**Background**

Laboratories keep liquid samples in deep-well plates with 96 square wells. During storage, shaking and automatic sampling the samples evaporate, splash and carry over. Our customers want a reusable sealing mat that one person fits by hand and a sampler's needle can pierce. We make labware, with thermoplastic and elastomer moulding, film laminating, die cutting, a toolroom and clean packing. Outside suppliers do machining, metalwork, printing and sterilisation.

**Goals**

- Close all 96 wells without adhesive or clamp, filled to 5 mm below the rim, with rims dry or wet.
- Go on with at most 60 N of thumb force and come off with at most 15 N.
- Admit needles of 0.4 to 0.8 mm diameter that arrive within 1 mm of a well's centre. The hole must close again, and the leaving needle must not lift the mat.
- Show the wells through it, and show which end belongs at column 1.

**Constraints**

- Plate: polypropylene, 12 x 8 wells at 9 mm pitch, each centre within a 0.7 mm diameter zone. Mouths are 8.2 mm square with 1 mm corner radii and 0.8 mm dividers. The footprint is 127.76 x 85.48 mm, with the wells centred on it; the mat stays inside it.
- Covered plate at most 2 mm taller than the bare one.
- Mass at most 30 g, for freight and material cost.
- Aqueous samples, stored covered from -80 °C to room temperature.
- Washing in water, detergent and 70% ethanol; ten steam cycles at 121 °C for 20 minutes, off the plate.
- 200,000 a year, sold non-sterile in fives, at a factory cost of at most €2 each.

**Design reasoning**

**Closing a square hole without a clamp**

The hard part of the brief is the ban on clamps and adhesive. A flat rubber sheet is the cheapest cover, but a 1 mm sheet of the plate's size weighs about 12 g, or 0.12 N. A well mouth has an area of 66 mm², so 1 kPa in just two wells lifts it. Each well therefore has to hold its own closure by friction. I give the sheet 96 square plugs at 9 mm pitch, so that the sheet places them all at once and stops on the rims.

The material must withstand -80 °C, survive steam at 121 °C, close up after a needle and let the wells show through. Thermoplastic elastomers are cheaper to mould, but many soften or take a set in the autoclave. Silicone with a fluoropolymer film resists more solvents, but the film stays cut and laminating adds a step. The samples are aqueous, so the €2 limit settles it: one piece of unpigmented silicone, 50 Shore A.

The plug is 8.5 mm square with 1 mm corner radii, 0.3 mm over the mouth. Cold sets that figure. Silicone shrinks about 0.0002 per kelvin more than polypropylene, so cooling by 100 K takes 8.5 x 100 x 0.0002 = 0.17 mm, and 0.13 mm of squeeze remains. Starting with 0.15 mm would leave none. A larger plug costs mould strength: at 8.5 mm the gap between plugs, and so the steel between their pockets, is 0.5 mm; at 8.7 mm it would be 0.3 mm.

Solid plugs would be simpler, but a needle would have to cross 4 mm of rubber. I estimate that 0.6 mm of silicone grips a fine needle with 0.4 N; 4 mm would grip with 0.4 x 4 / 0.6 = 2.7 N. A wet plug holds only about 1.7 N by my estimate, so the needle would pull it out. So each plug is hollow from above, with a 0.6 mm floor to pierce. The hollows also remove 96 x 0.0588 = 5.6 cm³, about 6 g, without which the mat would weigh 33 g.

The recess is 4.3 mm square at the top and 4.06 mm at the bottom. A 0.3 mm bevel leaves 3.46 mm of flat floor. An 0.8 mm needle 1 mm off centre reaches 1.4 mm from the axis, and the flat reaches 1.73 mm, or about 1.6 mm once the plug is squeezed. I don't go wider, because the wall round the recess does the pressing. It is 2.1 to 2.2 mm thick beside the seal. A 6 mm recess would leave 1.25 mm, and since bending stiffness goes with the cube of thickness, roughly a fifth of the stiffness.

**Finding the well, then letting its air out**

A well may lie 0.35 mm off its place. The plug's tip is 7.5 mm across, 0.7 mm under the mouth, which covers exactly that. Rounding the tip edge at 0.4 mm gains about 0.27 mm more a side, for the mat's own errors. From the tip the sides open at 22 degrees and reach full width after 1.24 mm. In a 3 mm plug that leaves 1.56 mm of straight sealing wall below the 0.2 mm fillet at its root. At 10 degrees the lead-in would take 2.8 mm and leave almost no seal. With liquid at 5 mm, a 3 mm plug also stays 2 mm above it.

The trapped air is less obvious. The flats meet the mouth after 0.87 mm of travel. If the corners closed by then too, the last 2.13 mm would push 2.13 x 66 = 141 µl into a final headspace of about 2 x 66 = 133 µl. That is over 100 kPa, and I estimate that a dry plug lifts at 75 kPa (5 N). So I cut a sloping facet across each corner. The facets are 9.3 mm apart at the tip and open at 20 degrees. By the sizes they reach the mouth's corners at 2.0 mm, and a little later in use, because the squeezed corners draw in. The sealed stroke is then 1.0 mm at most: 66 µl into 133 µl gives 50 kPa, or 3.3 N.

**A sheet that bends and shows its end**

The sheet is 1 mm thick. At 2 mm it would be eight times as stiff to turn up, and with the gate pad it would break the height limit. Its outline is 122 x 82 mm, inside the footprint by 2.9 mm at each end and 1.7 mm at each side. Beyond the plugs that leaves a border of 7.25 mm at the ends, where the fingers start the peel, and 5.25 mm along the sides. Two 6 mm chamfers mark the column 1 end and still leave 5 mm of sheet outside the corner plugs. The outline's corners are rounded at 1 mm, so no sharp point starts a tear.

Peeling works the root of each plug, so that gets a 0.2 mm fillet. Two of these in a 0.5 mm gap leave 0.1 mm of flat, so there is hardly room for more.

**One shot into 96 blind pockets**

At 200,000 a year I choose liquid silicone injected into a hot two-plate mould. At a minute a cycle, one cavity needs about 3,300 hours. Pressing solid preforms suits small lots, but at several minutes a cycle it would need several cavities or presses. Die cutting can't form plugs.

The mould parts at the top face of the sheet, which keeps flash off the sealing walls. The upper half carries the recess cores, with 2 degrees of draft. The sealing walls stay straight: soft rubber peels out of a straight pocket, and a taper would make the squeeze uneven. Nothing is undercut.

The silicone enters at a half-round pad, 4.2 mm across and 0.3 mm high, in the middle of one long edge. The runner is cut there, about 3 mm in plan from the nearest plug. The farthest corner is 102 mm away. On the way, silicone closes round each core before the floor beneath it fills, so the mould has to be evacuated before injection. I specify a grade that needs no post-cure. An oven step would add cost and shrink the 99 mm span by roughly another 0.6 mm.

Only the silicone and the bags are bought in. Nothing is assembled: mould, peel out, trim, wash, inspect for short plugs and pinholes, try samples on a plate, bag in fives. The user lays the mat on with its chamfers at column 1 and presses it home from one end, four plugs at a time, in 24 presses.

**Against the brief**

- Closing wells filled to 5 mm: with dry rims, at most 3.3 N of lift against an estimated 5 N of hold, to be tested. With wet rims, missed: the hold is about 1.7 N. Wet plates should be filled only to 8 mm below the rim, where the lift is at most 66 / 332 x 101 = 20 kPa, or 1.3 N. Before release the facets must be recut to let the air out until the last 0.4 mm of the stroke, which brings the lift down to 0.4 x 3.3 = 1.3 N. Their shape is still to be worked out: the present facets run out 0.4 mm below the sheet, so a later cut at the same angle leaves the corners short of their full squeeze, and one at a wider angle takes sealing wall from the flats. Both the wet hold and the tightness of the shorter corner seal must then be tested, cold as well. The model doesn't have the recut yet: it still shows the facets described above.
- Thumb force up to 60 N: estimated at 45 N, and about 54 N on very grippy plates. To be tested.
- Removal up to 15 N: estimated at 8 N. To be tested.
- Evaporation, splashing and carry-over: not shown. Silicone lets water vapour through, so the loss through the 0.6 mm floors must be weighed over a storage period, and shaken plates checked for leaks.
- Needles: the 1 mm error is met, with 1.4 mm of reach on 1.6 mm of floor. Closing of the hole is to be tested. As it leaves, an 0.8 mm needle should grip about twice as hard as a fine one, with 0.8 N. With the trapped air that makes 3.3 + 0.8 = 4.1 N against 5 N on dry rims, to be tested, but 1.3 + 0.8 = 2.1 N against 1.7 N on wet ones: missed if the well is still under pressure. The recut facets must therefore let the air out for longer than the hold alone requires, until less than (1.7 - 0.8) / 3.3 = 0.27 mm of the stroke is left; how much less is still to be worked out.
- Wells visible: met, though translucent and not clear. Column 1 end marked: met, but nothing stops a user from pressing the mat on the wrong way round.
- Fit to the plate: met as drawn at 9 mm pitch, with a lead-in for wells 0.35 mm off. The further 0.27 mm allows the end plugs, 49.5 mm from the middle, about 0.5% of error in moulding shrinkage, so the pitch must be measured on trial mouldings and the mould corrected if needed. The outline is inside the footprint.
- Added height up to 2 mm: met, 1.3 mm over the pad.
- Mass up to 30 g: met; 23.6 cm³ x 1.13 g/cm³ = 27 g.
- Storage at -80 °C: missed for wells filled to 5 mm, because freezing adds about 9% to 1.9 ml, or 0.17 ml, and the headspace is only 0.13 ml. With less liquid, to be tested: only 0.13 mm of squeeze remains, ordinary silicone stiffens below about -45 °C, and the sheet also wants to shrink about 2 mm over its span. Even a 2 mm plug would leave only 0.20 - 0.17 = 0.03 ml of air over the ice, so before release I need the buyer's answer: may plates for the freezer be filled lower, to a level still to be worked out from the pressure over the ice?
- Washing and ten steam cycles: silicone suits them; to be tested.
- 200,000 a year: to be tested; one cavity is enough if the one-minute cycle holds.
- €2: not costed, so not shown; silicone, press time, mould, washing and packing must be added up before release. The single material, hollow plugs, single gate and missing post-cure serve it.

I accept some limits. Mouth sizes aren't standardised, and I expect an unbroken seal at room temperature only from about 8.1 to 8.4 mm. A covered plate above 40 °C needs a clamp. Chlorinated solvents and alkanes swell the mat. The 0.5 mm steel between the pockets is the mould's delicate feature.

design.py (build123d, millimetres) builds the pieces and their assembly, and ends with product, the parts list, where each made piece names the folder of its shop programs. Its other words: bodies: what moves as one, the first standing still; order: each copy with the way it comes from, and how far; show: about six seconds of the product at work; limbs: a latch, tab or flap that bends as part of its piece; yearly: how many are made in a year; spec: the ratings, loads, sizes and flows of such a product.

FILE: design.py
"""Silicone sealing mat for a plate with 96 square wells, lying on its plugs."""
from build123d import *

# Well grid of a 96-well plate, ANSI/SLAS 4
PITCH = 9
COLUMNS, ROWS = 12, 8

# Sheet, inside the plate's footprint of ANSI/SLAS 1
LENGTH, WIDTH = 122, 82
SHEET = 1                    # thickness
KEY_CHAMFER = 6              # marks the corners at A1 and H1
CORNER_R = 1

# Plug, for a deep-well plate's square mouth of 8.2 with corners R1, which no standard fixes
PLUG = 8.5                   # straight sealing wall, 0.3 over the mouth; it gives way into the recess
PLUG_R = 1
PLUG_H = 3                   # seating stroke, until the sheet lands on the rims
TIP, LEAD_ANGLE = 7.5, 22    # lead-in that finds a well 0.35 off its place
FACETS = 9.3                 # across the tip's corner facets, along which the well's air gets out
FACET_ANGLE = 20             # the corners seal last, 0.8 before the sheet lands
TIP_R = 0.4
ROOT_R = 0.2                 # against tearing, as large as the gap between plugs allows

# Recess: room for the squeezed wall, and the needle's way to the floor
RECESS = 4.3
RECESS_DRAFT = 2
FLOOR = 0.6                  # thickness of the pierceable septum
FLOOR_BEVEL = 0.3

# Half-round gate pad in the middle of the back edge
PAD_D, PAD_ANGLE = 4.2, 45
PAD_H = 0.3

TOP = PLUG_H + SHEET
A1_X, A1_Y = -PITCH * (COLUMNS - 1) / 2, PITCH * (ROWS - 1) / 2


def pyramid(size, angle):
    """A square that widens upward from the plug's tip."""
    with BuildPart() as part:
        with BuildSketch():
            Rectangle(size, size)
        extrude(amount=TOP)
        draft(faces().filter_by(Plane.XY, reverse=True), Plane.XY, -angle)
    return part.part


def plug():
    """One plug under its square of sheet, tip on z = 0: lead-in, corner facets and sealing wall, with no undercut."""
    with BuildPart() as part:
        with BuildSketch():
            RectangleRounded(PLUG, PLUG, PLUG_R)
        extrude(amount=PLUG_H)
        add(pyramid(TIP, LEAD_ANGLE), mode=Mode.INTERSECT)
        add(pyramid(FACETS, FACET_ANGLE), rotation=(0, 0, 45), mode=Mode.INTERSECT)
        fillet(edges().group_by(Axis.Z)[0], TIP_R)
        with BuildSketch(Plane.XY.offset(PLUG_H)):
            Rectangle(PITCH, PITCH)
        extrude(amount=SHEET)
        fillet(faces().filter_by(Plane.XY).sort_by(Axis.Z)[1].inner_wires()[0].edges(), ROOT_R)
    return part.part


def recess():
    """The hollow of one plug, from its floor up through the sheet."""
    with BuildPart() as part:
        with BuildSketch(Plane.XY.offset(FLOOR)):
            Rectangle(RECESS, RECESS)
        extrude(amount=TOP - FLOOR)
        draft(faces().filter_by(Plane.XY, reverse=True), Plane.XY.offset(TOP), -RECESS_DRAFT)
        chamfer(edges().group_by(Axis.Z)[0], FLOOR_BEVEL)
    return part.part


def make_mat():
    one_plug, one_recess = plug(), recess()
    with BuildPart() as mat:
        with BuildSketch(Plane.XY.offset(PLUG_H)):
            Rectangle(LENGTH, WIDTH)
            chamfer(vertices().group_by(Axis.X)[0], KEY_CHAMFER)
            fillet(vertices(), CORNER_R)
        extrude(amount=SHEET)
        with BuildSketch(Plane.XY.offset(TOP)):
            with Locations((0, WIDTH / 2)):
                Circle(PAD_D / 2)
        extrude(amount=PAD_H, taper=PAD_ANGLE)
        split(bisect_by=Plane.XZ.offset(-WIDTH / 2))
        with GridLocations(PITCH, PITCH, COLUMNS, ROWS):
            add(one_plug)
            add(one_recess, mode=Mode.SUBTRACT)
    return mat.part


if __name__ == "__main__":
    assembly = Compound(children=[
        Location((0, 0, 0)) * make_mat(),  # Mat-1
    ])

FOLD_X = A1_X - PITCH / 2    # the end border bends beside the first column of plugs
FOLD_RANGE = [-20, 180]      # from drooping toward the bench to folded back flat on the mat
TURN_UP = 100
GRAMS = 27
WEIGHT = round(GRAMS * 9.81 / 1000, 2)
GRIP = [1 - LENGTH / 2, 0, TOP]
THUMB, THUMB_N = [A1_X + PITCH / 2, 0, TOP], 50   # over four plugs
PLATE, NEEDLE = "deep-well plate with 96 square wells", "needle 27G"
# Peeling, from the flat border on: it folds up and stretches, then each column tips out, middle plugs first
PEEL = [[0, 0], [4, 0.6], [5.5, 1.5], [7.5, 4], [10.5, 3], [15.5, 6], [18, 6], [23, 3]]
for column in range(3, COLUMNS + 1):
    PEEL += [[column * PITCH + 2, 8], [column * PITCH + 5, 2 if column < COLUMNS else WEIGHT]]

product = {
    "name": "Sealing mat for 96 square wells",
    "yearly": 200000,
    # Unpigmented liquid silicone of 50 Shore A is translucent rather than clear
    "pieces": {"Mat": {"folder": "mat", "material": "silicone", "finish": "clear"}},
    "bodies": {"mat": ["Mat-1"]},
    # The whole sheet curls, from any edge
    "limbs": [{"name": "border", "of": "Mat-1", "box": [[-LENGTH, -WIDTH, 0], [FOLD_X, WIDTH, 2 * TOP]],
               "at": [FOLD_X, 0, TOP], "axis": [0, 1, 0], "range": FOLD_RANGE}],
    "order": [{"put": ["Mat-1"]}],
    "show": [{"move": {"border": TURN_UP}, "seconds": 3}, {"move": {"border": 0}, "seconds": 3}],
    "spec": {
        "size": [LENGTH, WIDTH, TOP + PAD_H], "grams": GRAMS,
        "mates": [["Mat-1", "pitch 9"]],
        "loads": [{"on": "Mat-1", "newtons": THUMB_N, "way": [0, 0, -1], "at": THUMB}],
        # 121 C is for autoclaving off the plate; a sealed plate needs the user's clamp above 40 C
        "wetted": ["Mat-1"], "meets": ["water", "ethanol", "autoclave"], "range_c": [-80, 121],
        # Dry rims: fill to 4.5 mm under the rim (1.9 ml); the trapped air lifts 3.3 N, and a plug holds 5 N.
        # Wet rims: to 8 mm (1.65 ml); 1.1 N against 1.7 N. The curves are for that fill and a dry friction of 0.7
        "acts": [
            # The limp mat leaves the bench column by column
            {"act": "lift", "mate": "bench", "from": 0, "to": 150, "grip": "Mat-1", "at": GRIP, "by": ["weight"],
             "curve": [[0, 0], [2, 0.04], [20, 0.08], [70, 0.16], [115, 0.19], [120, WEIGHT], [150, WEIGHT]],
             "source": "worked"},
            {"act": "push cap", "mate": PLATE, "from": 0, "to": PLUG_H, "grip": "Mat-1", "at": THUMB, "hold": PLATE,
             "by": ["wedging and friction of four plugs in their wells", "bending of the webs to their neighbours",
                    "back pressure"],
             "curve": [[0, 0], [1, 0.5], [1.4, 17], [2.2, 24], [2.8, 34], [PLUG_H, 45]], "source": "worked"},
            # The hand or sampler moves the needle; the mat stays on its plate
            {"act": "pierce a floor", "mate": NEEDLE, "from": 0, "to": 10, "grip": NEEDLE,
             "at": [A1_X, A1_Y, FLOOR], "hold": "Mat-1",
             "by": ["stretch and cutting of the floor", "friction on the needle"],
             "curve": [[0, 0], [1, 0.5], [2, 1.5], [2.3, 0.4], [10, 0.4]], "source": "estimated"},
            {"act": "turn up the border", "joint": "border", "from": 0, "to": TURN_UP, "grip": "Mat-1", "at": GRIP,
             "hold": PLATE, "by": ["Mat-1"], "curve": [[0, 0], [TURN_UP, 1.5]], "source": "worked"},
            {"act": "seal peel", "mate": PLATE, "from": 0, "to": PEEL[-1][0], "grip": "Mat-1", "at": GRIP,
             "hold": PLATE, "by": ["stretch of the border", "friction of the plugs in their wells", "suction"],
             "curve": PEEL, "source": "worked"},
        ],
    },
}
